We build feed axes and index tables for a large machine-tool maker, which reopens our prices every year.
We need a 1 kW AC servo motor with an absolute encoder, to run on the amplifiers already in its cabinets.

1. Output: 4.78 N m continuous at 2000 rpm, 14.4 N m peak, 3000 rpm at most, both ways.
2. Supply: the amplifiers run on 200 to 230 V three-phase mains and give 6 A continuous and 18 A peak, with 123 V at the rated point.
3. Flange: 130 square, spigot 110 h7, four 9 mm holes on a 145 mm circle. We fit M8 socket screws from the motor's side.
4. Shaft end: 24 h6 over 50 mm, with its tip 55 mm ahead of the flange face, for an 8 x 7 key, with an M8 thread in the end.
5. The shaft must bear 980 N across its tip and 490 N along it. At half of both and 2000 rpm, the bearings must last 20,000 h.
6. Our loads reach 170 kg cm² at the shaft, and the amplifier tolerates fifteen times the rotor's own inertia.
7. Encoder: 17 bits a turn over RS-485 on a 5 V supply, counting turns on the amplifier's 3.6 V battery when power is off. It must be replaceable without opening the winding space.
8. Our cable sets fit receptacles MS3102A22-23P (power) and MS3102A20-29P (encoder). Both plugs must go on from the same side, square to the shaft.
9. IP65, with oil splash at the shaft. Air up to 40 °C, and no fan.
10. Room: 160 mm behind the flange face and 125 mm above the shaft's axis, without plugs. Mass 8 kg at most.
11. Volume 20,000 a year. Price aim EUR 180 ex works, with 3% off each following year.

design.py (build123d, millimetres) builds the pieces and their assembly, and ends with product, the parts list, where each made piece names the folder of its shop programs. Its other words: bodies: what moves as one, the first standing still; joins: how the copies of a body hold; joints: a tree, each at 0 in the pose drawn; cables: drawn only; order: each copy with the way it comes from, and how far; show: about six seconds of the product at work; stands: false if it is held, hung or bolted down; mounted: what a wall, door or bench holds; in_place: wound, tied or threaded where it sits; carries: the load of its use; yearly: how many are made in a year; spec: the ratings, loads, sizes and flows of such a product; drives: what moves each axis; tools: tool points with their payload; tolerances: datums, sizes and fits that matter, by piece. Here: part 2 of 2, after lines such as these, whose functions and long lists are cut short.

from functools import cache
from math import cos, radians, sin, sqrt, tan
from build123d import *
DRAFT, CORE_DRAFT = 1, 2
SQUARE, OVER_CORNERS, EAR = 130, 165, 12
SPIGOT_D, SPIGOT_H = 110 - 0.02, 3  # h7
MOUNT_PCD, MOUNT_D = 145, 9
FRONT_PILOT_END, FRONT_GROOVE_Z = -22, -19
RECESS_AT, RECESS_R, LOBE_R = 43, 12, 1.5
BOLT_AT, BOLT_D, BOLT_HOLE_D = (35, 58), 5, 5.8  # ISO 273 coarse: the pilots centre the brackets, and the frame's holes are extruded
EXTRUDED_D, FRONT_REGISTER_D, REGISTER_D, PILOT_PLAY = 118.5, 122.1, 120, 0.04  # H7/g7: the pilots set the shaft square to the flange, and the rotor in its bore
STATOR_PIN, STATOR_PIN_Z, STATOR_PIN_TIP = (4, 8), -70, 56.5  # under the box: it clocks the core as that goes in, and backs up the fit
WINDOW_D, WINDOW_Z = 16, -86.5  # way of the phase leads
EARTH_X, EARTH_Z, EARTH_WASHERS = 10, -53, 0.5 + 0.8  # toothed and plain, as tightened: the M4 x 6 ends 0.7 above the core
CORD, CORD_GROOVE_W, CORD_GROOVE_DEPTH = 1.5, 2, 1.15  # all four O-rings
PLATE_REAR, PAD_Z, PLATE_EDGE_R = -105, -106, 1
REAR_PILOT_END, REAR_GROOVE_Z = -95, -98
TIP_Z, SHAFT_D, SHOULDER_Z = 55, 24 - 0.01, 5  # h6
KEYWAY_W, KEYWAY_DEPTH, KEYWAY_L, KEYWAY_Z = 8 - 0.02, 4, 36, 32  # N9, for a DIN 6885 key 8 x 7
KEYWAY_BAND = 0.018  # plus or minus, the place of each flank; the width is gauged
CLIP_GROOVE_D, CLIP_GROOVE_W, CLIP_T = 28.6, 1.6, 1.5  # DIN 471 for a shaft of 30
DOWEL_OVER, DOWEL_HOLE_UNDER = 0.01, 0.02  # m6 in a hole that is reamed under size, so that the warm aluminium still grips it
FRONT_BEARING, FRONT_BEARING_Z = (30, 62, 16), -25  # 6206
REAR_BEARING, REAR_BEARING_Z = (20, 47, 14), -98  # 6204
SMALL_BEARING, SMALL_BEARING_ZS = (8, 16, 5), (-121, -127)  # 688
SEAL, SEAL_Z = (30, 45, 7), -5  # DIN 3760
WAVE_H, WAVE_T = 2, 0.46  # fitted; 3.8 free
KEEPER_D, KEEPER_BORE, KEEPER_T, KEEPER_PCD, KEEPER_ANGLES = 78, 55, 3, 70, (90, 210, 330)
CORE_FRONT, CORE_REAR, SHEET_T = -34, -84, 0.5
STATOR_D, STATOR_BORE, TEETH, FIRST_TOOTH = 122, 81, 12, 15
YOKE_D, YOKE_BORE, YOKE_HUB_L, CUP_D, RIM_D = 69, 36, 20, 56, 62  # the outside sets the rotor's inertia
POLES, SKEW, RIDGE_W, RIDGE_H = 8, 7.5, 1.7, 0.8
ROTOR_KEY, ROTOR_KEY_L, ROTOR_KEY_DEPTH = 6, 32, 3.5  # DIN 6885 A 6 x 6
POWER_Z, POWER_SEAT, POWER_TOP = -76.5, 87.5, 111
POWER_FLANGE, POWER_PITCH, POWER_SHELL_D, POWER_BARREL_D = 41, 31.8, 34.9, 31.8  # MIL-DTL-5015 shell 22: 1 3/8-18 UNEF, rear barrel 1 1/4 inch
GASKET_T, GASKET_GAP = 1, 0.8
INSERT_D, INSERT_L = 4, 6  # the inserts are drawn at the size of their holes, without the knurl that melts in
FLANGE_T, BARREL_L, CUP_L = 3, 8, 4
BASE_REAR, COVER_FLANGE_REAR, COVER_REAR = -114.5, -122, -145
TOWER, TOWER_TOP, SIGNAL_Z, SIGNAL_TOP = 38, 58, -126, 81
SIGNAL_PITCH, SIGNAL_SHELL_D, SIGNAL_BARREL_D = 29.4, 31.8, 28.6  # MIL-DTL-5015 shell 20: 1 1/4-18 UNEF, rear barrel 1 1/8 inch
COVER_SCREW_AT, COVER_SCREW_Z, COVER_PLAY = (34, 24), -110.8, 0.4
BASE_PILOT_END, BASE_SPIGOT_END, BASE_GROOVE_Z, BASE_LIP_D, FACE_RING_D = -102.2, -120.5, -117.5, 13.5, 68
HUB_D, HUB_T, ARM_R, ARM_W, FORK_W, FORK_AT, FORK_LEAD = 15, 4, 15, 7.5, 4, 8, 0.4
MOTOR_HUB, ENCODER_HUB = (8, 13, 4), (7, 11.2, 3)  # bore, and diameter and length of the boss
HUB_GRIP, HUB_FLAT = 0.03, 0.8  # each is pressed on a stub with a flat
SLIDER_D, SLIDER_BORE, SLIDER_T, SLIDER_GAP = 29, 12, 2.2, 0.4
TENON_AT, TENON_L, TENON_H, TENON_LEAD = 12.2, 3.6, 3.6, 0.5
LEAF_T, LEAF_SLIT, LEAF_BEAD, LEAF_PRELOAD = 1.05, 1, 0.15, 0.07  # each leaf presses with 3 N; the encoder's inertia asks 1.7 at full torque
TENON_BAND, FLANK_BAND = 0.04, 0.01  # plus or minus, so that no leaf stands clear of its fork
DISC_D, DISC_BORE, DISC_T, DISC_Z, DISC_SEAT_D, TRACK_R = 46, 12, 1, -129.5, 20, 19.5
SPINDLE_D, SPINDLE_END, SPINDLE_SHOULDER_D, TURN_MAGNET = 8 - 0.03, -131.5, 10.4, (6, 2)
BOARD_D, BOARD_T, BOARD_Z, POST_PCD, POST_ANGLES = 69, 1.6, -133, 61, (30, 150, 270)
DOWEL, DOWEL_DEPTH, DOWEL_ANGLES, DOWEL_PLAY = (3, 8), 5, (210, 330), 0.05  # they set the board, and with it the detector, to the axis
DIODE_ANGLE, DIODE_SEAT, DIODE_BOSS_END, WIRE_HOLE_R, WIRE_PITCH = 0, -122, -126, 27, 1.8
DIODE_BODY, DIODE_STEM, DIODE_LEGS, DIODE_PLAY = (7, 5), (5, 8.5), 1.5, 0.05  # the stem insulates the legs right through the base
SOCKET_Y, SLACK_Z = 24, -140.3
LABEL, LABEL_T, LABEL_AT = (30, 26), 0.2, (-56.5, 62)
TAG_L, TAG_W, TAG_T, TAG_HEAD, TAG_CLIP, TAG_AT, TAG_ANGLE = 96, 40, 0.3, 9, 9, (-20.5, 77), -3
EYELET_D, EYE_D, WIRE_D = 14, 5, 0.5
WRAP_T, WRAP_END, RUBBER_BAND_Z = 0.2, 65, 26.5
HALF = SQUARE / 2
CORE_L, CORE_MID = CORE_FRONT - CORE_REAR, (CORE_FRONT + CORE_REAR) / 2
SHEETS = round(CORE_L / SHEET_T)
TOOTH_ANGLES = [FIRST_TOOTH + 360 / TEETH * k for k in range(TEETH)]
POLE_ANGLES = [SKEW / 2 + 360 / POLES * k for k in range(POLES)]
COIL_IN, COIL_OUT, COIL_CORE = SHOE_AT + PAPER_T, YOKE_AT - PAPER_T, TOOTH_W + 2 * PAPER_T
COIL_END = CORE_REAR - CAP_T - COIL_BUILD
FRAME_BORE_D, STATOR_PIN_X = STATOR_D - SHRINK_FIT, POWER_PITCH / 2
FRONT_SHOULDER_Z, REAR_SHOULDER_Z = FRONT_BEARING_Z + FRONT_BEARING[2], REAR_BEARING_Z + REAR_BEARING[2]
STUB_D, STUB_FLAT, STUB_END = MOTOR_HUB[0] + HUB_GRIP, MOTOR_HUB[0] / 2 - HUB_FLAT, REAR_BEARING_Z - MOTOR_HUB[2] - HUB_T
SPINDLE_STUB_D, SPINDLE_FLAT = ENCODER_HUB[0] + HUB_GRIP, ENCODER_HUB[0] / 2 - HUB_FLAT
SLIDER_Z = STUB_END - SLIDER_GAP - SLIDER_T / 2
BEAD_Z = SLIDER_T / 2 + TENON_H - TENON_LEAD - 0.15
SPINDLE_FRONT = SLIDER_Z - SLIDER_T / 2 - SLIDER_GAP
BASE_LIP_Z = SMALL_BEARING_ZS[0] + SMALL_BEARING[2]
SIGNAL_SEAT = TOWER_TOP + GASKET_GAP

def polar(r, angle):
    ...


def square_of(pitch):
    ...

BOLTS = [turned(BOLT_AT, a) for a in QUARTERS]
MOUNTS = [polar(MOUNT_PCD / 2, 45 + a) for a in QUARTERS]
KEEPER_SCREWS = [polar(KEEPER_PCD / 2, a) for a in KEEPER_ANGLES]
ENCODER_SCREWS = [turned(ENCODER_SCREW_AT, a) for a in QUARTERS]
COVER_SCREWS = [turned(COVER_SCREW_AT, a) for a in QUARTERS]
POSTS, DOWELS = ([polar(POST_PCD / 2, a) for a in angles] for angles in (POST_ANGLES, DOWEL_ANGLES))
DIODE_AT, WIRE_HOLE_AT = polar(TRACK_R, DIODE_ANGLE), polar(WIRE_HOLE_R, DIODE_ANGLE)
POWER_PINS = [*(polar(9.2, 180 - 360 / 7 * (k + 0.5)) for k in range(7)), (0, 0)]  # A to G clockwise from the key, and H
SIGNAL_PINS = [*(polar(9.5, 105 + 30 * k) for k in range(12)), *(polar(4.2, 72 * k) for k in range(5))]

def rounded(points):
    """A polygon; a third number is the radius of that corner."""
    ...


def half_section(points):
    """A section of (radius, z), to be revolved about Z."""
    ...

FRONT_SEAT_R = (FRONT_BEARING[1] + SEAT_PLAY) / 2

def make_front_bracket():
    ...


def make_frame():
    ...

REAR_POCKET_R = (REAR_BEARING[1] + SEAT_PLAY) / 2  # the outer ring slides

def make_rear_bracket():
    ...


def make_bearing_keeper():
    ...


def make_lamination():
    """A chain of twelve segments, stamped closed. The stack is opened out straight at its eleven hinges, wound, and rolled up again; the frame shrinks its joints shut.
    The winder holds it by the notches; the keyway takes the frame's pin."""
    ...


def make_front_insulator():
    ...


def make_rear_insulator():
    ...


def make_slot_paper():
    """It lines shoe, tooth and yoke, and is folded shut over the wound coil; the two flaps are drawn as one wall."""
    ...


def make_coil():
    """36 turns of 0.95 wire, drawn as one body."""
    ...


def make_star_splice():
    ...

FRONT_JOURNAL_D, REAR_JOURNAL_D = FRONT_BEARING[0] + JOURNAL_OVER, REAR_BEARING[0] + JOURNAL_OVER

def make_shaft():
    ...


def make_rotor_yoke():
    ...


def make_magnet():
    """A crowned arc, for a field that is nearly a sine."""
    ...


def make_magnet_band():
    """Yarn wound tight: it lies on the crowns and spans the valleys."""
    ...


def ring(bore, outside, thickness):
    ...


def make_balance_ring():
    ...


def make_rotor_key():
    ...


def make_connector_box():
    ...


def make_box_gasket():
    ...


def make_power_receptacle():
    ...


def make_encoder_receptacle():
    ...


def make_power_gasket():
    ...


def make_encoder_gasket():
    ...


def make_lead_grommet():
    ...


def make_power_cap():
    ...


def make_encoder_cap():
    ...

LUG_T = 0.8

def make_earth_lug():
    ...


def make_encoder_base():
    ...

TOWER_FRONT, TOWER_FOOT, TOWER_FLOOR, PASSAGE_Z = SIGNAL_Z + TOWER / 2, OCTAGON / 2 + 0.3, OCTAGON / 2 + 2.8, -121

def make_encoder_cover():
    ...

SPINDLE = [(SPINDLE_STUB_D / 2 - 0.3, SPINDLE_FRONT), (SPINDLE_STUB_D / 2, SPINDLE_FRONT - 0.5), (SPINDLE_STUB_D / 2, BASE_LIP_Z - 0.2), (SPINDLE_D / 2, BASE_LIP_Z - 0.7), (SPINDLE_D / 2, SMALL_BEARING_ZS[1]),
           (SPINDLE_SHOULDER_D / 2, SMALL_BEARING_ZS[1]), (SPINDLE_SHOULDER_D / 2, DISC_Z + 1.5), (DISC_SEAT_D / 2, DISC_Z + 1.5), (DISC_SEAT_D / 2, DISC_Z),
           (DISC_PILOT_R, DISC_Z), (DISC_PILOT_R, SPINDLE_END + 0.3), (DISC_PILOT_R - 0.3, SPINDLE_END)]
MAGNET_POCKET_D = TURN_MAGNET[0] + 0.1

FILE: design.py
def make_encoder_spindle():
    with BuildPart() as spindle:
        revolve(half_section([(0, SPINDLE_FRONT), *SPINDLE, (0, SPINDLE_END)]), Axis.Z)
        with Locations((0, 0, SPINDLE_END)):
            Cylinder(MAGNET_POCKET_D / 2, TURN_MAGNET[1], align=(Align.CENTER, Align.CENTER, Align.MIN), mode=Mode.SUBTRACT)
        with Locations((SPINDLE_FLAT, 0, BASE_LIP_Z - 0.2)):
            Box(SPINDLE_D, SPINDLE_D, 10, align=(Align.MIN, Align.CENTER, Align.MIN), mode=Mode.SUBTRACT)
    return spindle.part


def forks(width):
    with BuildSketch() as shape:
        with PolarLocations(ARM_R + 1, 2):
            SlotOverall(2 * (ARM_R + 1 - FORK_AT) + width - FORK_W, width)
    return shape.sketch


def hub_outline(sizes, fork):
    """The motor's hub has two arms. The encoder's is a full disc: tenons that miss its forks stand on it, and hold the encoder 3.2 off its pad."""
    with BuildSketch() as shape:
        if sizes == ENCODER_HUB:
            Circle(ARM_R)
        else:
            Circle(HUB_D / 2)
            RectangleRounded(2 * ARM_R, ARM_W, 0.8)
        add(forks(fork), mode=Mode.SUBTRACT)
    return shape.sketch


def hub_bore(d):
    with BuildSketch() as shape:
        Circle(d / 2)
        with Locations((0, HUB_FLAT - d / 2)):
            Rectangle(d, d, align=(Align.CENTER, Align.MAX), mode=Mode.SUBTRACT)
    return shape.sketch


def pressed_hub(sizes, stock=0):
    """One half of an Oldham coupling: two forks, and a boss that bears on a shoulder. stock: left in forks and bore."""
    bore, boss_d, boss_l = sizes
    top = HUB_T + boss_l
    with BuildPart() as hub:
        extrude(hub_outline(sizes, FORK_W - stock), amount=HUB_T)
        Cylinder(boss_d / 2, top, align=(Align.CENTER, Align.CENTER, Align.MIN))
        extrude(hub_bore(bore - stock), amount=top, mode=Mode.SUBTRACT)
        # a lead-in, with a land for its punch
        revolve(half_section([(0, top), (bore / 2 + 0.6, top), (bore / 2 + 0.25, top - 0.4), (0, top - 0.4)]), Axis.Z, mode=Mode.SUBTRACT)
    return hub.part


def finished_hub(sizes):
    with BuildPart() as hub:
        add(pressed_hub(sizes))
        extrude(forks(FORK_W + 2 * FORK_LEAD), amount=FORK_LEAD + 0.2, taper=45, mode=Mode.SUBTRACT)
    return hub.part


def make_coupling_hub():
    return finished_hub(MOTOR_HUB)


def make_encoder_hub():
    return finished_hub(ENCODER_HUB)


def tenon_section():
    """A stiff post, and a leaf whose bead presses it against the fork's flank: it slides lightly and has no backlash, hot or cold."""
    flank, bead = -FORK_W / 2, FORK_W / 2 + LEAF_PRELOAD
    back, crest = bead - LEAF_BEAD, TENON_H - TENON_LEAD
    slit, post = back - LEAF_T, back - LEAF_T - LEAF_SLIT
    with BuildSketch() as shape:
        Polygon((flank, 0), (post, 0), (post - 0.05, TENON_H), (flank + TENON_LEAD, TENON_H), (flank, crest), align=None)
        Polygon((slit, 0), (back, 0), (back, crest - 0.8), (bead, crest - 0.3), (bead, crest), (bead - TENON_LEAD, TENON_H), (slit + 0.05, TENON_H), align=None)
    return shape.sketch


def make_coupling_slider():
    section = tenon_section()
    with BuildPart() as tenon:
        extrude(Plane.YZ * section, amount=TENON_L / 2, both=True)
        with BuildSketch():
            Rectangle(TENON_L, 2 * FORK_W)
        extrude(amount=TENON_H, taper=DRAFT, mode=Mode.INTERSECT)
    with BuildPart() as slider:
        revolve(half_section([(SLIDER_BORE / 2, 0), (SLIDER_BORE / 2 + 0.05, SLIDER_T / 2), (SLIDER_D / 2 - 0.05, SLIDER_T / 2), (SLIDER_D / 2, 0),
                              (SLIDER_D / 2 - 0.05, -SLIDER_T / 2), (SLIDER_BORE / 2 + 0.05, -SLIDER_T / 2)]), Axis.Z)
        for face in (Rot(0, 0, 0), Rot(0, 0, 90) * Rot(180, 0, 0)):  # a pair of tenons on each, at right angles
            for x in (TENON_AT, -TENON_AT):
                add(face * Pos(x, 0, SLIDER_T / 2) * tenon.part)
    return slider.part


SPACER = (12.8, SMALL_BEARING[1] - 0.1, SMALL_BEARING_ZS[0] - SMALL_BEARING_ZS[1] - SMALL_BEARING[2])


def make_bearing_spacer():
    return ring(*SPACER)


def make_code_disc():
    with BuildPart() as disc:
        add(ring(DISC_BORE, DISC_D, DISC_T))
        chamfer(disc.edges().filter_by(GeomType.CIRCLE), 0.2)
    return disc.part


# The board's top faces the rear, so that its X is the motor's -X.
BOARD_HOLES, BOARD_DOWELS = ([(-x, y) for x, y in places] for places in (POSTS, DOWELS))
DETECTOR_AT = (-DIODE_AT[0], DIODE_AT[1])
DIODE_PADS = [(-WIRE_HOLE_AT[0], WIRE_HOLE_AT[1] + side * WIRE_PITCH) for side in (1, -1)]


def make_encoder_board():
    with BuildPart() as board:
        with BuildSketch():
            Circle(BOARD_D / 2)
            with Locations(*BOARD_HOLES):
                Circle(3.2 / 2, mode=Mode.SUBTRACT)
            with Locations(*BOARD_DOWELS):
                Circle((DOWEL[0] + DOWEL_PLAY) / 2, mode=Mode.SUBTRACT)
        extrude(amount=BOARD_T)
    return board.part


def make_photodetector():
    """A photodiode array behind its slit mask, 0.5 from the disc."""
    with BuildPart() as detector:
        Box(7, 7, 1.5, align=(Align.CENTER, Align.CENTER, Align.MAX))
        Box(5, 5, 2, align=(Align.CENTER, Align.CENTER, Align.MAX))
    return detector.part


def make_infrared_diode():
    """An encoder's light source: a point emitter behind a collimating lens, whose parallel beam of 6 covers the detector's mask."""
    r, stem_r = (DIODE_BODY[0] - DIODE_PLAY) / 2, DIODE_STEM[0] / 2 - 0.1
    top, end = DIODE_BODY[1], -DIODE_STEM[1]
    with BuildPart() as diode:
        with BuildSketch(Plane.XZ):
            with BuildLine():
                Polyline((0, top + 1.3), (0, end), (stem_r - 0.3, end), (stem_r, end + 0.3), (stem_r, 0), (r - 0.3, 0), (r, 0.3), (r, top), (3, top))
                TangentArc((0, top + 1.3), (3, top), tangent=(1, 0))
            make_face()
        revolve(axis=Axis.Z)
        with Locations((0, 0, end)), GridLocations(1, 2.5, 1, 2):
            Box(0.5, 0.5, DIODE_LEGS, align=(Align.CENTER, Align.CENTER, Align.MAX))
    return diode.part


def make_board_socket():
    """JST GH, six ways at 1.25, side entry; its mouth faces +Y."""
    with BuildPart() as socket:
        Box(10.75, 4.1, 4.25, align=(Align.CENTER, Align.CENTER, Align.MIN))
        with Locations((0, -1, 0.6)):
            Box(8.2, 4, 2.6, align=(Align.CENTER, Align.MIN, Align.MIN), mode=Mode.SUBTRACT)
            Box(3, 4, 3.1, align=(Align.CENTER, Align.MIN, Align.MIN), mode=Mode.SUBTRACT)
    return socket.part


def make_board_plug():
    with BuildPart() as plug:
        with Locations((0, -1, 0.6)):
            Box(8.23, 5.7, 2.6, align=(Align.CENTER, Align.MIN, Align.MIN))
            Box(3, 5.7, 3.1, align=(Align.CENTER, Align.MIN, Align.MIN))  # key
    return plug.part


# Standard parts

def inner_ring(bore, outside, width):
    """With the balls."""
    r, top, edge = bore / 2, bore / 2 + 0.16 * (outside - bore), width / 16
    with BuildPart() as part:
        revolve(half_section([(r, 0, edge), (top, 0), (top, width), (r, width, edge)]), Axis.Z)
        with Locations((0, 0, width / 2)), PolarLocations((bore + outside) / 4, 8):
            Sphere(0.14 * (outside - bore))
    return part.part


def outer_ring(bore, outside, width):
    """With its raceway and both seals, which lie a little below its faces."""
    r, low, land, edge = outside / 2, bore / 2 + 0.16 * (outside - bore) + 0.05, outside / 2 - 0.15 * (outside - bore), width / 16
    seal = [(land, 0), (land, 0.3), (low, 0.3), (low, 0.3 + edge), (land, 0.3 + edge)]
    with BuildPart() as part:
        revolve(half_section([(r, 0, edge), *seal, *[(x, width - z) for x, z in seal[::-1]], (r, width, edge)]), Axis.Z)
        with Locations((0, 0, width / 2)):
            Torus((bore + outside) / 4, 0.14 * (outside - bore) + 0.03, mode=Mode.SUBTRACT)
    return part.part


def make_tower_insert():
    with BuildPart() as insert:
        Cylinder(INSERT_D / 2, INSERT_L, align=(Align.CENTER, Align.CENTER, Align.MAX))
        Hole(3 / 2)  # M3
    return insert.part


def make_oil_seal():
    """Its open side, with the spring and the greased lip, faces the machine, whose oil it keeps out."""
    r, top, h = SEAL[0] / 2, SEAL[1] / 2 + 0.1, SEAL[2]
    with BuildPart() as seal:
        revolve(half_section([(r + 0.5, 0), (top - 0.5, 0), (top, 0.8), (top, h, 0.5), (top - 2, h), (top - 2, 2), (r + 2.4, 2), (r + 2.4, h - 1), (r + 0.8, h - 1), (r - 0.25, h - 2), (r + 1, 2)]), Axis.Z)
        with Locations((0, 0, h - 2.2)):
            Torus(r + 2.5, 0.8)
    return seal.part


def dowel(d, length):
    """ISO 2338, m6."""
    with BuildPart() as pin:
        Cylinder((d + DOWEL_OVER) / 2, length, align=(Align.CENTER, Align.CENTER, Align.MIN))
        chamfer(pin.edges().filter_by(GeomType.CIRCLE), d / 10)
    return pin.part


def make_keeper_screw():
    """ISO 7380 M4 x 12: its low head clears the rotor."""
    with BuildPart() as part:
        revolve(half_section([(0, -12), (1.55, -12), (2, -11.5), (2, 0), (3.8, 0), (3.8, 0.35), (3, 1.6, 2), (1.55, 2.2), (0, 2.2)]), Axis.Z)
        with BuildSketch(Plane.XY.offset(2.2)):
            RegularPolygon(2.5 / 2, 6, major_radius=False)
        extrude(amount=-1.3, mode=Mode.SUBTRACT)
    return part.part


def make_snap_ring():
    r = CLIP_GROOVE_D / 2
    with BuildPart() as clip:
        with BuildSketch():
            with Locations((0, -0.9)):
                Circle(r + 2.6)
            with Locations((0, r + 1.7)):
                RectangleRounded(11, 5.6, 1.8)
            Circle(r, mode=Mode.SUBTRACT)
            Rectangle(2, 2 * r, align=(Align.CENTER, Align.MIN), mode=Mode.SUBTRACT)
            with Locations((3.2, r + 2.2), (-3.2, r + 2.2)):
                Circle(1, mode=Mode.SUBTRACT)
        extrude(amount=CLIP_T)
    return clip.part


def make_wave_washer():
    """Four waves, drawn 0.1 into the bearing and into the bracket."""
    rise = (WAVE_H + 0.2 - WAVE_T) / 2
    edges = [Edge.make_spline([(*polar(r, a), rise * (1 + cos(radians(4 * a))) - 0.1) for a in range(0, 360, 15)], periodic=True) for r in (20.1, 23.4)]
    with BuildPart() as washer:
        add(Solid.extrude(Face.make_surface_from_curves(*edges), (0, 0, WAVE_T)))
    return washer.part


def o_ring(bore):
    with BuildPart() as part:
        Torus((bore + CORD) / 2, CORD / 2)
    return part.part


def screw(d, length, head_d, head_h, washer=None, socket=0):
    """A socket or cross-recessed screw; z = 0 bears on the work. washer: (outside, thickness), rolled on captive."""
    washer_d, lift = washer or (0, 0)
    top, tip = lift + head_h, 0.12 * d
    under = [(washer_d / 2, 0), (washer_d / 2, lift - 0.3), (head_d / 2 - 0.4, lift - 0.3), (head_d / 2 - 0.4, lift), (head_d / 2, lift)] if washer else [(head_d / 2, 0)]
    with BuildPart() as part:
        revolve(half_section([(0, -length), (d / 2 - tip, -length), (d / 2, tip - length), (d / 2, 0), *under, (head_d / 2, top, 0.1 * d if socket else 0.6 * head_h), (0, top)]), Axis.Z)
        with BuildSketch(Plane.XY.offset(top)):
            if socket:
                RegularPolygon(socket / 2, 6, major_radius=False)
            else:
                Rectangle(d, 0.25 * d)
                Rectangle(0.25 * d, d)
        extrude(amount=-0.55 * head_h, mode=Mode.SUBTRACT)
    return part.part


# Label, tag and wrap

def make_rating_label():
    with BuildPart() as label:
        with BuildSketch():
            RectangleRounded(*LABEL, 1)
        extrude(amount=LABEL_T)
    return label.part


def tag_outline():
    y, tail = TAG_W / 2, TAG_HEAD - TAG_L
    return [(TAG_HEAD, TAG_CLIP - y), (TAG_HEAD, y - TAG_CLIP), (TAG_HEAD - TAG_CLIP, y), (tail, y), (tail, -y), (TAG_HEAD - TAG_CLIP, -y)]


def make_tag():
    with BuildPart() as tag:
        extrude(rounded(tag_outline()), amount=TAG_T)
        Hole(EYE_D / 2)
    return tag.part


def make_tag_eyelet():
    return ring(EYE_D, EYELET_D, TAG_T)


def make_tie_wire():
    """A loop round an ear of the flange, an eye through the tag, and the twisted ends; its origin is the middle of the tag's hole."""
    r, strip, neck = WIRE_D / 2, TAG_HEAD - EYE_D / 2, HALF - MOUNTS[0][0] - MOUNT_D / 2
    eye, eye_r = Vector(*polar(EYE_D / 2 + strip / 2, TAG_ANGLE), TAG_T), strip / 2 + r + 0.1
    ear = Vector(-EAR / 2 - TAG_AT[0], HALF - neck / 2 - TAG_AT[1], MOUNTS[0][1] - RECESS_AT)
    top, corner = eye + Vector(0, 0, eye_r), ear + Vector(-EAR / 2 - r - 0.3, neck / 2 - 0.5)
    with BuildPart() as wire:
        with BuildLine(Plane(ear)) as loop:
            FilletPolyline(*[(x * (EAR / 2 + r + 0.1), y * (neck / 2 + r + 0.1)) for x, y in square_of(2)], radius=0.6, close=True)
        with BuildSketch(Plane(loop.line @ 0, z_dir=loop.line % 0)):
            Circle(r)
        sweep()
        with Locations(Pos(eye) * Rot(0, 0, TAG_ANGLE) * Rot(90, 0, 0)):
            Torus(eye_r, r)
        for end in (corner, Vector(-28, 2, 1)):
            with Locations(Plane(top, z_dir=end - top)):
                Cylinder(0.8 * WIRE_D, (end - top).length, align=(Align.CENTER, Align.CENTER, Align.MIN))
        with Locations(top):
            Sphere(WIRE_D)
    return wire.part


def make_shaft_wrap():
    """Film round the shaft, folded shut beyond its tip; the folds are drawn as one lump."""
    r, out = SHAFT_D / 2 - 0.02, SHAFT_D / 2 + WRAP_T
    with BuildPart() as wrap:
        revolve(half_section([(r, SHOULDER_Z + 1), (out, SHOULDER_Z + 1), (out, TIP_Z), (r, TIP_Z)]), Axis.Z)
        for z, radius, twist in ((TIP_Z, out + 0.3, 0), (TIP_Z + 6, r + 0.5, 14), (WRAP_END, r - 3, 30)):
            with BuildSketch(Plane.XY.offset(z)):
                Polygon(*[polar(radius * (1 if k % 2 or z == TIP_Z else 0.85), twist + 22.5 * k) for k in range(16)], align=None)
        loft(ruled=True)
    return wrap.part


def make_rubber_band():
    """Three turns, side by side."""
    r = SHAFT_D / 2 + WRAP_T
    turns = [point for z in (-3.3, -1.1, 1.1) for point in ((r + 0.6, z), (r + 1.2, z + 0.4), (r + 1.2, z + 1.8))]
    with BuildPart() as band:
        revolve(half_section([(r - 0.05, -3.3), *turns, (r + 0.6, 3.3), (r - 0.05, 3.3)]), Axis.Z)
    return band.part


# Places. The motor lies on its frame with the shaft toward +x.
MOTOR = Location(Plane((0, 0, HALF), x_dir=(0, 1, 0), z_dir=(1, 0, 0)))
FLIP = Rot(0, 180, 0)


def on_axis(z, x=0, y=0):
    return MOTOR * Pos(x, y, z)


def on_top(z, height, along=0, across=0):
    return Pos(z + along, across, HALF + height)


def on_tooth(angle, z):
    return on_axis(z) * Rot(0, 0, angle)


if __name__ == "__main__":
    lamination, front_insulator, rear_insulator, coil = make_lamination(), make_front_insulator(), make_rear_insulator(), make_coil()
    yoke, magnet, band, balance_ring, paper = make_rotor_yoke(), make_magnet(), make_magnet_band(), make_balance_ring(), make_slot_paper()
    small_inner, small_outer, insert = inner_ring(*SMALL_BEARING), outer_ring(*SMALL_BEARING), make_tower_insert()
    body_bolt, keeper_screw, encoder_screw = screw(BOLT_D, 98.5, 8.5, 5, (8.8, 1.5), socket=4), make_keeper_screw(), screw(4, 13, 7, 4, (7, 1), socket=3)
    power_screw, signal_screw, board_screw, cover_screw = screw(3, 32.5, 5.6, 2.4, (7.6, 2.5)), screw(3, 9, 5.6, 2.4, (6, 1)), screw(3, 7, 5.6, 2.4, (6, 1)), screw(2.9, 9.5, 5.5, 2.4)
    rows = [on_axis(CORE_MID), on_axis(CORE_MID) * FLIP]
    board_place, gasket_sunk = on_axis(BOARD_Z) * FLIP, (GASKET_T - GASKET_GAP) / 2
    socket_place = board_place * Pos(0, SOCKET_Y, BOARD_T) * Rot(0, 0, 90)
    tag_place = Pos(*TAG_AT, HALF + RECESS_AT) * Rot(0, 0, TAG_ANGLE)
    assembly = Compound(children=[
        MOTOR * make_frame(),  # Frame-1
        on_top(STATOR_PIN_Z, STATOR_PIN_TIP, across=STATOR_PIN_X) * dowel(*STATOR_PIN),  # Stator pin-1
        MOTOR * make_front_bracket(),  # Front bracket-1
        MOTOR * make_rear_bracket(),  # Rear bracket-1
        *[on_axis(PLATE_REAR, x, y) * FLIP * body_bolt for x, y in BOLTS],  # Body bolt
        on_axis(FRONT_GROOVE_Z) * o_ring(119),  # Front O-ring-1
        on_axis(REAR_GROOVE_Z) * o_ring(117),  # Rear O-ring-1
        *[on_axis(CORE_REAR + k * SHEET_T) * lamination for k in range(SHEETS)],  # Lamination
        *[on_tooth(a, CORE_FRONT) * front_insulator for a in TOOTH_ANGLES],  # Front insulator
        *[on_tooth(a, CORE_REAR) * Rot(180, 0, 0) * rear_insulator for a in TOOTH_ANGLES],  # Rear insulator
        *[on_tooth(a, CORE_MID) * Rot(side, 0, 0) * paper for a in TOOTH_ANGLES for side in (0, 180)],  # Slot paper
        *[on_tooth(a, CORE_MID) * coil for a in TOOTH_ANGLES],  # Coil
        on_tooth(TOOTH_ANGLES[5], COIL_END) * Pos((COIL_IN + COIL_OUT - 1) / 2, 0) * FLIP * make_star_splice(),  # Star splice-1
        MOTOR * make_shaft(),  # Shaft-1
        on_axis(CORE_MID, y=ROTOR_KEY_DEPTH - YOKE_BORE / 2) * make_rotor_key(),  # Rotor key-1
        *[row * yoke for row in rows],  # Rotor yoke
        *[row * Rot(0, 0, a) * magnet for row in rows for a in POLE_ANGLES],  # Magnet
        *[row * band for row in rows],  # Magnet band
        *[row * Pos(0, 0, CORE_L / 2) * balance_ring for row in rows],  # Balance ring
        on_axis(FRONT_BEARING_Z) * inner_ring(*FRONT_BEARING),  # Front bearing inner ring-1
        on_axis(FRONT_BEARING_Z) * outer_ring(*FRONT_BEARING),  # Front bearing outer ring-1
        on_axis(FRONT_BEARING_Z - KEEPER_T) * make_bearing_keeper(),  # Bearing keeper-1
        *[on_axis(FRONT_BEARING_Z - KEEPER_T, x, y) * FLIP * keeper_screw for x, y in KEEPER_SCREWS],  # Keeper screw
        on_axis(FRONT_SHOULDER_Z) * make_snap_ring(),  # Snap ring-1
        on_axis(SEAL_Z) * make_oil_seal(),  # Oil seal-1
        on_axis(REAR_BEARING_Z) * inner_ring(*REAR_BEARING),  # Rear bearing inner ring-1
        on_axis(REAR_BEARING_Z) * outer_ring(*REAR_BEARING),  # Rear bearing outer ring-1
        on_axis(REAR_BEARING_Z - WAVE_H) * make_wave_washer(),  # Wave washer-1
        on_top(WINDOW_Z, HALF) * make_lead_grommet(),  # Lead grommet-1
        on_top(EARTH_Z, HALF, across=EARTH_X) * Rot(0, 0, 90) * make_earth_lug(),  # Earth lug-1
        on_top(EARTH_Z, HALF + LUG_T, across=EARTH_X) * screw(4, 6 - EARTH_WASHERS, 8, 3.1, (8, EARTH_WASHERS)),  # Earth screw-1
        on_top(POWER_Z, HALF - gasket_sunk) * make_box_gasket(),  # Box gasket-1
        on_top(POWER_Z, HALF + GASKET_GAP) * make_connector_box(),  # Connector box-1
        on_top(POWER_Z, POWER_SEAT - GASKET_GAP - gasket_sunk) * make_power_gasket(),  # Power gasket-1
        on_top(POWER_Z, POWER_SEAT) * make_power_receptacle(),  # Power receptacle-1
        *[on_top(POWER_Z, POWER_SEAT + FLANGE_T, x, y) * power_screw for x, y in square_of(POWER_PITCH)],  # Power screw
        on_top(POWER_Z, POWER_TOP) * make_power_cap(),  # Power cap-1
        on_axis(STUB_END) * make_coupling_hub(),  # Coupling hub-1
        on_axis(SPINDLE_FRONT) * Rot(0, 0, 90) * FLIP * make_encoder_hub(),  # Encoder hub-1
        on_axis(SLIDER_Z) * make_coupling_slider(),  # Coupling slider-1
        MOTOR * make_encoder_base(),  # Encoder base-1
        on_axis(PAD_Z - CORD_GROOVE_DEPTH / 2) * o_ring(FACE_RING_D),  # Seat O-ring-1
        on_axis(BASE_GROOVE_Z) * o_ring(69),  # Cover O-ring-1
        *[on_axis(BASE_REAR, x, y) * FLIP * encoder_screw for x, y in ENCODER_SCREWS],  # Encoder screw
        *[on_axis(z) * small_inner for z in SMALL_BEARING_ZS],  # Encoder bearing inner ring
        *[on_axis(z) * small_outer for z in SMALL_BEARING_ZS],  # Encoder bearing outer ring
        on_axis(SMALL_BEARING_ZS[1] + SMALL_BEARING[2]) * make_bearing_spacer(),  # Bearing spacer-1
        MOTOR * make_encoder_spindle(),  # Encoder spindle-1
        on_axis(DISC_Z - DISC_T) * make_code_disc(),  # Code disc-1
        on_axis(SPINDLE_END) * Cylinder(TURN_MAGNET[0] / 2, TURN_MAGNET[1], align=(Align.CENTER, Align.CENTER, Align.MIN)),  # Turn magnet-1
        on_axis(DIODE_SEAT, *DIODE_AT) * FLIP * make_infrared_diode(),  # Infrared diode-1
        *[on_axis(BOARD_Z + DOWEL_DEPTH, x, y) * FLIP * dowel(*DOWEL) for x, y in DOWELS],  # Board dowel
        board_place * make_encoder_board(),  # Encoder board-1
        board_place * Pos(*DETECTOR_AT) * make_photodetector(),  # Photodetector-1
        socket_place * make_board_socket(),  # Board socket-1
        socket_place * make_board_plug(),  # Board plug-1
        *[board_place * Pos(x, y, BOARD_T) * board_screw for x, y in BOARD_HOLES],  # Board screw
        MOTOR * make_encoder_cover(),  # Encoder cover-1
        *[on_axis(COVER_SCREW_Z, x, y) * cover_screw for x, y in COVER_SCREWS],  # Cover screw
        *[on_top(SIGNAL_Z, SIGNAL_SEAT, x, y) * insert for x, y in square_of(SIGNAL_PITCH)],  # Tower insert
        on_top(SIGNAL_Z, TOWER_TOP - gasket_sunk) * make_encoder_gasket(),  # Encoder gasket-1
        on_top(SIGNAL_Z, SIGNAL_SEAT) * make_encoder_receptacle(),  # Encoder receptacle-1
        *[on_top(SIGNAL_Z, SIGNAL_SEAT + FLANGE_T, x, y) * signal_screw for x, y in square_of(SIGNAL_PITCH)],  # Receptacle screw
        on_top(SIGNAL_Z, SIGNAL_TOP) * make_encoder_cap(),  # Encoder cap-1
        Pos(LABEL_AT[0], -HALF, LABEL_AT[1]) * Rot(90, 0, 0) * make_rating_label(),  # Rating label-1
        tag_place * make_tag(),  # Tag-1
        tag_place * Pos(0, 0, TAG_T) * make_tag_eyelet(),  # Tag eyelet-1
        Pos(*TAG_AT, HALF + RECESS_AT) * make_tie_wire(),  # Tie wire-1
        MOTOR * make_shaft_wrap(),  # Shaft wrap-1
        on_axis(RUBBER_BAND_Z) * make_rubber_band(),  # Rubber band-1
    ])


# Wiring

def way(x, y, z, heading):
    """A point of a lead and its heading, given about the motor's axis."""
    return ["housing", [z, x, HALF + y], [heading[2], heading[0], heading[1]]]


def round_way(r, angle, z, sense, rise=0):
    return way(*polar(r, angle), z, (*polar(1, angle + 90 * sense), rise))


def link(r, start, span):
    """A sleeved link that runs clockwise behind the end turns, from one coil to the next of its phase."""
    through = [round_way(r, start - 1, COIL_END, -1, -0.7), *(round_way(r, start - a, LINK_Z, -1) for a in (15, span / 2, span - 15)), round_way(r, start - span + 4, COIL_END, -1, 0.7)]
    return {"d": 1.6, "finish": "grey rubber", "through": through}


def star_lead(r, start, sense):
    """From the last coil of a phase to the splice on the next tooth."""
    through = [round_way(r, start + 2 * sense, COIL_END, sense, -0.3), round_way(r, start + 15 * sense, STAR_Z, sense), round_way(r, start + sense * (360 / TEETH - 3.5), STAR_Z + 0.5, sense)]
    return {"d": 1.6, "finish": "grey rubber", "through": through}


def power_cup(pin):
    along, across = POWER_PINS[pin]
    return way(across, POWER_SEAT - BARREL_L - CUP_L, POWER_Z + along, (0, 1, 0))


def loop_way(centre, r, angle, y, sense, rise=0):
    """A point of the slack that lies under the power receptacle, so that it can be lifted clear of its box and soldered."""
    (x, z), (dx, dz) = polar(r, angle), polar(1, angle + 90 * sense)
    return way(centre[0] + x, y, centre[1] + z, (dx, rise, dz))


def phase_lead(colour, start, pin, turn):
    """From a coil, where it is laced to a post, out between two cheeks, through the grommet and round to its pin. turn: angle, height and rise along its loop."""
    x, r = (pin - 1) * LEAD_PITCH, BEND_R + (2 - pin) * LEAD_PITCH
    out = [way(x, 57.5, LEAD_Z, (0, 1, 0.1)), way(x - 3.5, HALF + 2, WINDOW_Z + 2 + x / 2, (-0.55, 0, 0.85))]
    slack = [loop_way(PHASE_LOOP, r, angle, HALF + y, -1, rise) for angle, y, rise in ((180, 2, 0), *turn)]
    return {"d": 2.2, "finish": f"{colour} rubber", "through": [*start, *out, *slack, power_cup(pin)]}


def earth_lead():
    x = EARTH_X - 12
    slack = [loop_way((x, EARTH_Z - BEND_R), BEND_R, 180, HALF + 4.4, 1), *(loop_way((x, POWER_Z), BEND_R, angle, HALF + y, 1) for angle, y in ((180, 4.4), (270, 4.4), (380, 3.6)))]
    return {"d": 2.2, "finish": "green rubber", "through": [way(x, HALF + 2, EARTH_Z, (-1, 0, 0)), *slack, power_cup(3)]}

def signal_lead(k, colour):
    """From the plug, once round behind the board, and up the tower to its pin. The turn of slack, 130 long, lets the cover lie aside while the plug is put in or taken out."""
    along, across = SIGNAL_PINS[k]
    x, z, plug_z, r = (2.5 - k) * 1.25, SLACK_Z, BOARD_Z - BOARD_T - 1.9, 3.15
    slack = [way(4.7, SOCKET_Y - x, plug_z, (1, 0, 0)), *(round_way(SOCKET_Y - x, angle, z, -1) for angle in (30, -30, -90, -150, -210, -250)), way(x, SOCKET_Y + 6, z, (0, 1, 0))]
    fan, cup_y, cup_z, far = across - x, SIGNAL_SEAT - BARREL_L - CUP_L, SIGNAL_Z + along, PASSAGE_Z - 0.7
    low = cup_y - 3 * r
    fold = [way(x, low - r, z, (0, 1, 0)), way(x, low, z + r, (0, 0, 1)), way(x + 0.45 * fan, low, far - r, (0.05 * fan, 0, 1)),
            way(x + 0.75 * fan, low + r, far, (0.06 * fan, 1, 0)), way(x + 0.97 * fan, low + 2 * r, far - r, (0.01 * fan, 0, -1)), way(across, low + 2 * r, cup_z + r, (0, 0, -1))]
    return {"d": 1, "finish": f"{colour} rubber", "through": [*slack, *fold[:6 if along < -3 else 5], way(across, cup_y, cup_z, (0, 1, 0))]}


def diode_lead(side, colour):
    middle, leg_z = (TRACK_R + WIRE_HOLE_R) / 2, DIODE_SEAT + DIODE_STEM[1] + DIODE_LEGS
    through = [way(TRACK_R, 1.25 * side, leg_z, (0, 0, 1)), way(middle, side, leg_z + middle - TRACK_R, (1, 0, 0)), way(WIRE_HOLE_R, 0.8 * side, leg_z, (0, 0, -1)),
               way(WIRE_HOLE_R, 0.8 * side, BASE_GROOVE_Z - 2, (0, 0, -1)), way(WIRE_HOLE_R, WIRE_PITCH * side, BOARD_Z, (0, 0, -1))]
    return {"d": 0.9, "finish": f"{colour} rubber", "through": through}


LEAD_Z, LINK_Z, STAR_R, STAR_Z = -92.9, -94.8, 47.7, -92.9
LEAD_PITCH, BEND_R, PHASE_LOOP = 2.4, 6.8, (0.4, POWER_Z + 4.5)
PHASES = ((44.3, 105), (STAR_R, 75), (51.1, 45))  # U, V, W: the radius of the links, and the first tooth


def copies(name, count):
    return [f"{name}-{k}" for k in range(1, count + 1)]


def put(*names, side, travel):
    return {"put": list(names), "from": side, "travel": travel}


def made(folder, material, finish, **more):
    return {"folder": folder, "material": material, "finish": finish, **more}


def bought(name, material, finish, grams, **more):
    return {"bought": name, "material": material, "finish": finish, "grams": grams, **more}


def fit(d, z, size):
    """The band of a diameter on the piece's axis."""
    return {"at": [0, 0, z], "d": d, "size": size}


def pilot_fits(register, groove_z):
    """Both lands of a bracket's pilot, g7."""
    return [fit(register - PILOT_PLAY, groove_z + side * (CORD_GROOVE_W + 1) / 2, [-0.01, 0.025]) for side in (1, -1)]


def hub_fits(sizes):
    """The bore that grips its stub, and the flanks of both forks."""
    return {"features": [fit(sizes[0], HUB_T, "H7"), *({"at": [x, y, HUB_T / 2], "place": FLANK_BAND} for x in (TENON_AT, -TENON_AT) for y in (FORK_W / 2, -FORK_W / 2))]}


def sems(name, d, pitch, length, finish, grams):
    return bought(name, "steel", finish, grams, threads=[{"male": True, "d": d, "pitch": pitch, "from": [0, 0, 0], "to": [0, 0, -length]}])


FRONT, REAR, ABOVE, BELOW = [1, 0, 0], [-1, 0, 0], [0, 0, 1], [0, 0, -1]
BLACK, RED, CREAM = "#2b2d31 paint", "#b92f35 plastic", "#e4d5ae plastic"
LAMINATIONS, MAGNETS, COILS = copies("Lamination", SHEETS), copies("Magnet", 2 * POLES), copies("Coil", TEETH)
FRONT_INSULATORS, REAR_INSULATORS, PAPERS = copies("Front insulator", TEETH), copies("Rear insulator", TEETH), copies("Slot paper", 2 * TEETH)

product = {
    "name": "AC servo motor, 1 kW, 130 mm flange",
    "yearly": 20000,
    "pieces": {
        "Frame": made("frame", "aluminium 6063-T6", BLACK),
        "Front bracket": made("front_bracket", "aluminium A380", BLACK),
        "Rear bracket": made("rear_bracket", "aluminium A380", BLACK),
        "Bearing keeper": made("bearing_keeper", "mild steel S235", "zinc steel"),
        "Lamination": made("lamination", "electrical steel M400-50A", "steel"),
        "Front insulator": made("front_insulator", "PBT-GF30 V0", CREAM),
        "Rear insulator": made("rear_insulator", "PBT-GF30 V0", CREAM),
        "Shaft": made("shaft", "steel C45", "steel"),
        "Rotor yoke": made("rotor_yoke", "sintered steel", "steel"),
        "Balance ring": made("balance_ring", "stainless steel 304", "stainless steel"),
        "Connector box": made("connector_box", "aluminium A380", BLACK),
        "Box gasket": made("box_gasket", "rubber NBR", "black rubber"),
        "Power gasket": made("power_gasket", "rubber NBR", "black rubber"),
        "Encoder gasket": made("encoder_gasket", "rubber NBR", "black rubber"),
        "Power cap": made("power_cap", "LDPE", RED, flexible=True),
        "Encoder cap": made("encoder_cap", "LDPE", RED, flexible=True),
        "Coupling hub": made("coupling_hub", "sintered steel", "steel"),
        "Encoder hub": made("encoder_hub", "sintered steel", "steel"),
        "Coupling slider": made("coupling_slider", "PPSU", "white plastic"),  # its leaves keep their preload between the hot hubs
        "Encoder base": made("encoder_base", "aluminium A380", "aluminium"),
        "Encoder spindle": made("encoder_spindle", "stainless steel 303", "stainless steel"),
        "Bearing spacer": made("bearing_spacer", "steel DC01", "steel"),
        "Encoder board": made("encoder_board", "FR4", "green plastic"),
        "Encoder cover": made("encoder_cover", "PBT-GF30", "#27282b plastic"),
        "Rating label": made("rating_label", "PET", "#c9cacd plastic"),
        "Tag": made("tag", "card", "#f7f5e4 paper"),
        "Tag eyelet": made("tag_eyelet", "card", "#8a6353 paper"),
        "Coil": bought("enamelled copper wire 0.95, class F, 5.3 m wound as a coil of 36 turns", "copper", "copper", 34),
        "Slot paper": bought("aramid slot paper 0.25, class H, 55 wide from the roll", "aramid paper", "#efe6cb paper", 0.4),
        "Stator pin": {"bought": "ISO2338 4x8"},
        "Board dowel": {"bought": "ISO2338 3x8"},
        "Star splice": bought("insulated parallel crimp splice 2 mm2", "copper", "yellow plastic", 1),
        "Magnet": bought("arc magnet NdFeB N38SH, 25 long, nickel-plated", "NdFeB", "nickel", 18.1),
        "Magnet band": bought("glass yarn in epoxy, wound under tension", "glass fibre", "#ddd6a6 plastic", 4.6),
        "Rotor key": bought("parallel key DIN 6885 A 6x6x32", "steel", "steel", 8.7),
        "Front bearing inner ring": bought("sealed ball bearing 6206 2RS, 30x62x16", "steel", "steel", 68),
        "Front bearing outer ring": bought("sealed ball bearing 6206 2RS, 30x62x16", "steel", "steel", 131),
        "Rear bearing inner ring": bought("sealed ball bearing 6204 2RS, 20x47x14", "steel", "steel", 32),
        "Rear bearing outer ring": bought("sealed ball bearing 6204 2RS, 20x47x14", "steel", "steel", 74),
        "Encoder bearing inner ring": bought("shielded ball bearing 688 ZZ, 8x16x5", "steel", "steel", 1.3),
        "Encoder bearing outer ring": bought("shielded ball bearing 688 ZZ, 8x16x5", "steel", "steel", 2.7),
        "Snap ring": bought("circlip DIN 471 30x1.5", "spring steel", "blackened steel", 3.3, flexible=True),
        "Wave washer": bought("wave spring washer for a 47 bearing, 4 waves, 3.8 free, 130 N at 2", "spring steel", "blackened steel", 1.6, flexible=True),
        "Oil seal": bought("radial shaft seal DIN 3760 A 30x45x7", "rubber NBR", "black rubber", 9),
        "Front O-ring": {"bought": "ORING 119x1.5", "material": "rubber NBR"},
        "Rear O-ring": {"bought": "ORING 117x1.5", "material": "rubber NBR"},
        "Seat O-ring": {"bought": "ORING 68x1.5", "material": "rubber NBR"},
        "Cover O-ring": {"bought": "ORING 69x1.5", "material": "rubber NBR"},
        "Body bolt": sems("socket cap screw M5x100 with captive spring washer", BOLT_D, 0.8, 98.5, "blackened steel", 17),
        "Keeper screw": {"bought": "ISO7380 M4x12"},
        "Encoder screw": sems("socket cap screw M4x14 with captive spring washer", 4, 0.7, 13, "blackened steel", 2.5),
        "Power screw": sems("pan head screw M3x35 with captive sealing washer and locking patch", 3, 0.5, 32.5, "blackened steel", 2.6),
        "Receptacle screw": sems("pan head screw M3x10 with captive spring washer", 3, 0.5, 9, "nickel", 1),
        "Earth screw": sems("pan head screw M4x6 with captive toothed and plain washers", 4, 0.7, 6 - EARTH_WASHERS, "zinc steel", 1.8),
        "Board screw": sems("pan head screw M3x8 with captive spring washer", 3, 0.5, 7, "zinc steel", 0.9),
        "Cover screw": {"bought": "TAPPING 2.9x9.5"},
        "Tower insert": {"bought": "INSERT M3x6"},
        "Earth lug": bought("ring terminal 2-4", "copper", "tin", 0.9),
        "Power receptacle": bought("receptacle MS3102A22-23P, 8 pins, 500 V 23 A, shell in conductive black zinc-nickel", "aluminium", "blackened zinc", 48),
        "Encoder receptacle": bought("receptacle MS3102A20-29P, 17 pins, shell in conductive black zinc-nickel", "aluminium", "blackened zinc", 38),
        "Lead grommet": bought("sleeve grommet for a hole of 16", "rubber NBR", "black rubber", 0.3),
        "Code disc": bought("chrome-on-glass code disc 46x12x1, 17-bit nonius", "glass", "chrome", 3.9),
        "Turn magnet": bought("disc magnet NdFeB 6x2, magnetised across", "NdFeB", "nickel", 0.4),
        "Infrared diode": bought("encoder LED 850 nm, 20 mA, with collimating lens and insulating stem", "epoxy", "clear", 0.5),
        "Photodetector": bought("phased-array photodetector chip with slit mask, 3.3 V", "epoxy", "black plastic", 0.2),
        "Board socket": bought("connector header JST SM06B-GHS-TB", "PA6", "white plastic", 0.3),
        "Board plug": bought("connector housing JST GHR-06V-S", "PA6", "white plastic", 0.2),
        "Tie wire": bought("soft steel tie wire 0.5", "steel", "steel", 0.2, flexible=True),
        "Shaft wrap": bought("rust-preventing polyethylene film", "LDPE", "clear", 1, flexible=True),
        "Rubber band": bought("rubber band, three turns", "rubber NR", "#9a7444 rubber", 0.6),
    },
    "bodies": {
        "housing": ["Frame-1"],
        "rotor": ["Shaft-1", "Rotor key-1", *copies("Rotor yoke", 2), *MAGNETS, *copies("Magnet band", 2), *copies("Balance ring", 2), "Front bearing inner ring-1", "Rear bearing inner ring-1",
                  "Snap ring-1", "Coupling hub-1", "Encoder hub-1", "Coupling slider-1", "Encoder spindle-1", *copies("Encoder bearing inner ring", 2), "Code disc-1", "Turn magnet-1", "Shaft wrap-1", "Rubber band-1"],
    },
    "joins": [
        *[[a, b, "glue"] for a, b in zip(LAMINATIONS, LAMINATIONS[1:])],  # bonding varnish
        *[[sheet, "Frame-1", "press"] for sheet in LAMINATIONS[:3:-1]],  # shrunk on; the first four sheets lie in the shoulder's relief
        ["Stator pin-1", "Frame-1", "press"],
        *[[half, LAMINATIONS[-1], "glue"] for half in FRONT_INSULATORS],  # impregnating varnish, as on the coils and the splice
        *[[half, LAMINATIONS[0], "glue"] for half in REAR_INSULATORS],
        *[[winding, half, "glue"] for halves in (FRONT_INSULATORS, REAR_INSULATORS) for winding, half in zip(COILS, halves)],
        *[[paper, COILS[k // 2], "glue"] for k, paper in enumerate(PAPERS)],
        ["Star splice-1", COILS[5], "glue"],
        ["Lead grommet-1", "Frame-1", "press"],
        *[[yoke, "Shaft-1", "press"] for yoke in copies("Rotor yoke", 2)],
        *[[pole, f"Rotor yoke-{k // POLES + 1}", "glue"] for k, pole in enumerate(MAGNETS)],
        *[[f"Magnet band-{k // POLES + 1}", pole, "glue"] for k, pole in enumerate(MAGNETS)],
        *[[f"Balance ring-{k}", f"Rotor yoke-{k}", "glue"] for k in (1, 2)],
        ["Front bearing inner ring-1", "Shaft-1", "press"],
        ["Rear bearing inner ring-1", "Shaft-1", "press"],
        ["Oil seal-1", "Front bracket-1", "press"],
        ["Coupling hub-1", "Shaft-1", "press"],
        ["Encoder hub-1", "Encoder spindle-1", "press"],
        *[[inner, "Encoder spindle-1", "glue"] for inner in copies("Encoder bearing inner ring", 2)],  # cured under a weight, which preloads the pair
        *[[outer, "Encoder base-1", "glue"] for outer in copies("Encoder bearing outer ring", 2)],
        ["Code disc-1", "Encoder spindle-1", "glue"],  # cured by UV once it is centred
        *[[pin, "Encoder base-1", "press"] for pin in copies("Board dowel", 2)],
        ["Turn magnet-1", "Encoder spindle-1", "glue"],
        ["Infrared diode-1", "Encoder base-1", "glue"],
        ["Photodetector-1", "Encoder board-1", "solder"],
        ["Board socket-1", "Encoder board-1", "solder"],
        ["Board plug-1", "Board socket-1", "press"],  # it latches
        *[[insert, "Encoder cover-1", "press"] for insert in copies("Tower insert", 4)],  # knurled and set hot
        ["Power cap-1", "Power receptacle-1", "press"],
        ["Encoder cap-1", "Encoder receptacle-1", "press"],
        ["Rating label-1", "Frame-1", "glue"],
        ["Tag eyelet-1", "Tag-1", "glue"],
        ["Tie wire-1", "Tag-1", "tie"],
        ["Tie wire-1", "Front bracket-1", "tie"],
        ["Shaft wrap-1", "Shaft-1", "press"],  # wrapped on and held by the band
        ["Rubber band-1", "Shaft wrap-1", "tie"],
    ],
    "joints": [{"name": "shaft", "type": "hinge", "on": "housing", "moves": "rotor", "at": [0, 0, HALF], "axis": FRONT}],
    # 2.12 x 144 turns x 0.84 x 0.82 T x 0.081 m x 0.05 m = 0.85 N m an ampere, warm: 4.78 N m at 5.6 A, 14.4 at 18 A with the iron saturating; 3000 rpm
    "drives": [{"joint": "shaft", "by": ["Coil-1", "Magnet-1"], "rated": 4.78, "peak": 14.4, "speed": 18000, "brake": False}],
    "tools": [{"on": "Shaft-1", "at": [TIP_Z, 0, HALF], "payload_kg": 100}],
    # The amplifier stands in its cabinet with the breaker and the overload trip; its contactor and stop button cut U, V and W. There is no brake and no fan.
    # U, V, W: 123 V, 6 A rated and 18 A peak, from the amplifier by pins A, B, C (23 A) and 1.25 mm2 leads to three strings of four coils in star.
    # Earth: pin D, green lead, ring lug, frame; from there by bare faces to both brackets and the box, and by the box's four bare stops to the receptacle's conductive plating.
    # 5 V, 0.1 A, from the amplifier by the encoder receptacle and the board's plug: regulator to 3.3 V for controller, line driver, detector and diode.
    # 3.6 V, 20 uA, from the amplifier's battery by the same plug: controller and turn sensor while the power is off; the 5 V blocks its diode while it is on.
    # Position goes back on one RS-485 pair, which a TVS array clamps at the board's socket; the sixth wire is the shield.
    "cables": [
        phase_lead("red", [round_way(50.1, 110, COIL_END, -1, -0.6), round_way(50.4, 101, LEAD_Z, -1)], 0, [(90, 2, 0), (0, 2.5, 0.1), (-38, 3.4, 0.1)]),
        phase_lead("white", [round_way(STAR_R, 76, COIL_END - 0.5, 1, -0.5)], 1, [(90, 2, 0), (8, 3, 0.15)]),
        phase_lead("blue", [round_way(50.8, 47, COIL_END, 1, -0.5), round_way(50.8, 60, LEAD_Z, 1), round_way(50.4, 78, LEAD_Z, 1)], 2, [(60, 2.5, 0.4)]),
        earth_lead(),
        *[link(r, first - 90 * k, 90) for r, first in PHASES for k in range(3)],
        star_lead(46, 195, -1),
        star_lead(48.9, 135, 1),
        *[signal_lead(k, colour) for k, colour in enumerate(("green", "orange", "white", "blue", "black", "red"))],
        diode_lead(1, "red"),
        diode_lead(-1, "black"),
    ],
    "order": [
        put("Frame-1", side=ABOVE, travel=10),
        put("Stator pin-1", side=ABOVE, travel=20),
        {"group": "stator", "steps": [
            *[put(sheet, side=FRONT, travel=10) for sheet in LAMINATIONS],
            put(*FRONT_INSULATORS, side=FRONT, travel=20),
            put(*REAR_INSULATORS, side=REAR, travel=20),
            put(*PAPERS, side=FRONT, travel=70),
            {"put": COILS, "in_place": "wound"},  # on the core opened out, whose slot mouths are then 13 wide
            put("Star splice-1", side=REAR, travel=20)]},
        put("@stator", side=FRONT, travel=100),  # into the hot frame, its keyway over the pin
        {"group": "front end", "steps": [
            put("Shaft-1", side=ABOVE, travel=10),
            put("Rotor key-1", side=BELOW, travel=20),
            put("Rotor yoke-1", side=REAR, travel=90),
            put("Rotor yoke-2", side=REAR, travel=60),
            put(*MAGNETS[:POLES], side=FRONT, travel=130),
            put(*MAGNETS[POLES:], side=REAR, travel=60),
            put("Balance ring-1", side=FRONT, travel=100),
            put("Balance ring-2", side=REAR, travel=40),
            {"put": ["Magnet band-1"], "in_place": "wound"},
            {"put": ["Magnet band-2"], "in_place": "wound"},
            {"group": "flange", "steps": [
                put("Front bracket-1", side=ABOVE, travel=10),
                put("Front bearing inner ring-1", "Front bearing outer ring-1", side=REAR, travel=30),
                put("Bearing keeper-1", side=REAR, travel=20),
                put(*copies("Keeper screw", 3), side=REAR, travel=30)]},  # with thread lock
            put("@flange", side=FRONT, travel=100),  # pressed on by a sleeve that reaches the inner ring through the seal's seat
            put("Snap ring-1", side=FRONT, travel=80),
            put("Oil seal-1", side=FRONT, travel=80),
            put("Rear bearing inner ring-1", "Rear bearing outer ring-1", side=REAR, travel=40),
            put("Coupling hub-1", side=REAR, travel=20),
            put("Front O-ring-1", side=REAR, travel=100)]},
        put("@front end", side=FRONT, travel=120),
        {"group": "rear end", "steps": [
            put("Rear bracket-1", side=ABOVE, travel=10),
            put("Rear O-ring-1", side=FRONT, travel=30),
            put("Wave washer-1", side=FRONT, travel=30)]},
        put("@rear end", side=REAR, travel=40),
        put(*copies("Body bolt", 4), side=REAR, travel=110),
        put("Lead grommet-1", side=ABOVE, travel=20),
        put("Earth lug-1", side=ABOVE, travel=20),
        put("Earth screw-1", side=ABOVE, travel=20),
        put("Box gasket-1", side=ABOVE, travel=20),
        put("Connector box-1", side=ABOVE, travel=30),
        put("Power gasket-1", side=ABOVE, travel=20),
        put("Power receptacle-1", side=ABOVE, travel=30),
        put(*copies("Power screw", 4), side=ABOVE, travel=60),
        put("Coupling slider-1", side=REAR, travel=20),
        {"group": "encoder", "steps": [
            put("Encoder base-1", side=ABOVE, travel=10),
            put(*copies("Board dowel", 2), side=REAR, travel=20),
            put("Infrared diode-1", side=REAR, travel=30),
            put("Encoder bearing inner ring-1", "Encoder bearing outer ring-1", side=REAR, travel=30),
            put("Bearing spacer-1", side=REAR, travel=30),
            put("Encoder bearing inner ring-2", "Encoder bearing outer ring-2", side=REAR, travel=30),
            put("Encoder spindle-1", side=REAR, travel=40),
            put("Encoder hub-1", side=FRONT, travel=20),  # with the spindle's rear end on the anvil
            put("Code disc-1", side=REAR, travel=20),  # the spindle turns under a microscope, and the disc is nudged until its track runs true to 2 um
            put("Turn magnet-1", side=REAR, travel=20),
            {"group": "board", "steps": [
                put("Encoder board-1", side=ABOVE, travel=10),
                put("Photodetector-1", side=FRONT, travel=10),
                put("Board socket-1", side=REAR, travel=10)]},
            put("@board", side=REAR, travel=20),
            put(*copies("Board screw", 3), side=REAR, travel=20),  # then it is run against a master encoder, and stores what error is left
            put("Cover O-ring-1", side=REAR, travel=30),
            put("Board plug-1", side=[0, 1, 0], travel=15),  # on the open board, with the wired cover lying beside it
            {"group": "cover", "steps": [
                put("Encoder cover-1", side=ABOVE, travel=10),
                put(*copies("Tower insert", 4), side=ABOVE, travel=20),
                put("Encoder gasket-1", side=ABOVE, travel=20),
                put("Encoder receptacle-1", side=ABOVE, travel=30),
                put(*copies("Receptacle screw", 4), side=ABOVE, travel=40)]},
            put("@cover", side=REAR, travel=45),
            put(*copies("Cover screw", 4), side=FRONT, travel=30),
            put("Seat O-ring-1", side=FRONT, travel=20)]},
        put("@encoder", side=REAR, travel=30),  # its hub is first turned in line with the tenons, to 3 degrees; the pilot enters 0.6 before they do
        put(*copies("Encoder screw", 4), side=REAR, travel=55),
        put("Rating label-1", side=[0, -1, 0], travel=20),
        put("Power cap-1", "Encoder cap-1", side=ABOVE, travel=30),
        {"put": ["Shaft wrap-1"], "in_place": "wound"},
        {"put": ["Rubber band-1"], "in_place": "wound"},
        put("Tag-1", side=ABOVE, travel=30),
        put("Tag eyelet-1", side=ABOVE, travel=30),
        {"put": ["Tie wire-1"], "in_place": "tied"},
    ],
    "show": [
        {"move": {"shaft": 180}, "seconds": 1},
        {"move": {"shaft": 270}, "seconds": 0.7},
        {"move": {"shaft": 1350}, "seconds": 2.5, "steady": True},
        {"move": {"shaft": 720}, "seconds": 1.8},
    ],
    "tolerances": {
        "Frame": {"features": [fit(FRAME_BORE_D, CORE_MID, "JS7"), fit(FRONT_REGISTER_D, FRONT_GROOVE_Z, "H7"), fit(REGISTER_D, REAR_GROOVE_Z, "H7")]},
        "Front bracket": {"features": [
            fit(SPIGOT_D, SPIGOT_H / 2, [-0.015, 0.02]),  # 110 h7
            fit(2 * FRONT_SEAT_R, FRONT_BEARING_Z + FRONT_BEARING[2] / 2, [-0.02, 0.01]),  # 62 H7
            *pilot_fits(FRONT_REGISTER_D, FRONT_GROOVE_Z)]},
        "Rear bracket": {"features": [
            fit(2 * REAR_POCKET_R, REAR_BEARING_Z + REAR_BEARING[2] / 2, [-0.02, 0.005]),  # 47 H7
            *pilot_fits(REGISTER_D, REAR_GROOVE_Z)]},
        "Shaft": {"features": [
            fit(SHAFT_D, SHOULDER_Z + 4, [-0.003, 0.01]),  # 24 h6
            fit(FRONT_JOURNAL_D, FRONT_BEARING_Z + FRONT_BEARING[2] / 2, [-0.008, 0.001]),  # 30 k5
            fit(REAR_JOURNAL_D, REAR_BEARING_Z + REAR_BEARING[2] / 2, [-0.008, 0.001]),  # 20 k5
            fit(STUB_D, STUB_END + HUB_T, "h6"),
            *({"at": [side * KEYWAY_W / 2, (KEYWAY_DEPTH - SHAFT_D) / 2, KEYWAY_Z], "place": KEYWAY_BAND} for side in (1, -1))]},  # 8 N9
        "Encoder spindle": {"features": [fit(SPINDLE_STUB_D, SPINDLE_FRONT - HUB_T, "h6")]},
        "Coupling hub": hub_fits(MOTOR_HUB),
        "Encoder hub": hub_fits(ENCODER_HUB),
        "Coupling slider": {"datums": [[TENON_AT, -FORK_W / 2, BEAD_Z]], "features": [{"at": [TENON_AT, FORK_W / 2 + LEAF_PRELOAD, BEAD_Z], "place": TENON_BAND}]},  # all four tenons alike
    },
    "stands": False,
    "mounted": ["Front bracket-1"],
    "carries": [{"on": ["Shaft-1"], "newtons": 980}],
    "spec": {
        "grams": 7000, "volts": 123, "watts": 1000, "ip": 65,
        "mates": [["Front bracket-1", "PCD 145"], ["Shaft-1", "M8"]],
        "loads": [{"on": "Shaft-1", "newtons": 980, "way": BELOW, "at": [TIP_Z, 0, HALF]}, {"on": "Shaft-1", "newtons": 490, "way": REAR, "at": [TIP_Z, 0, HALF]}, {"joint": "shaft", "newton_metres": 14.4}],
    },
}
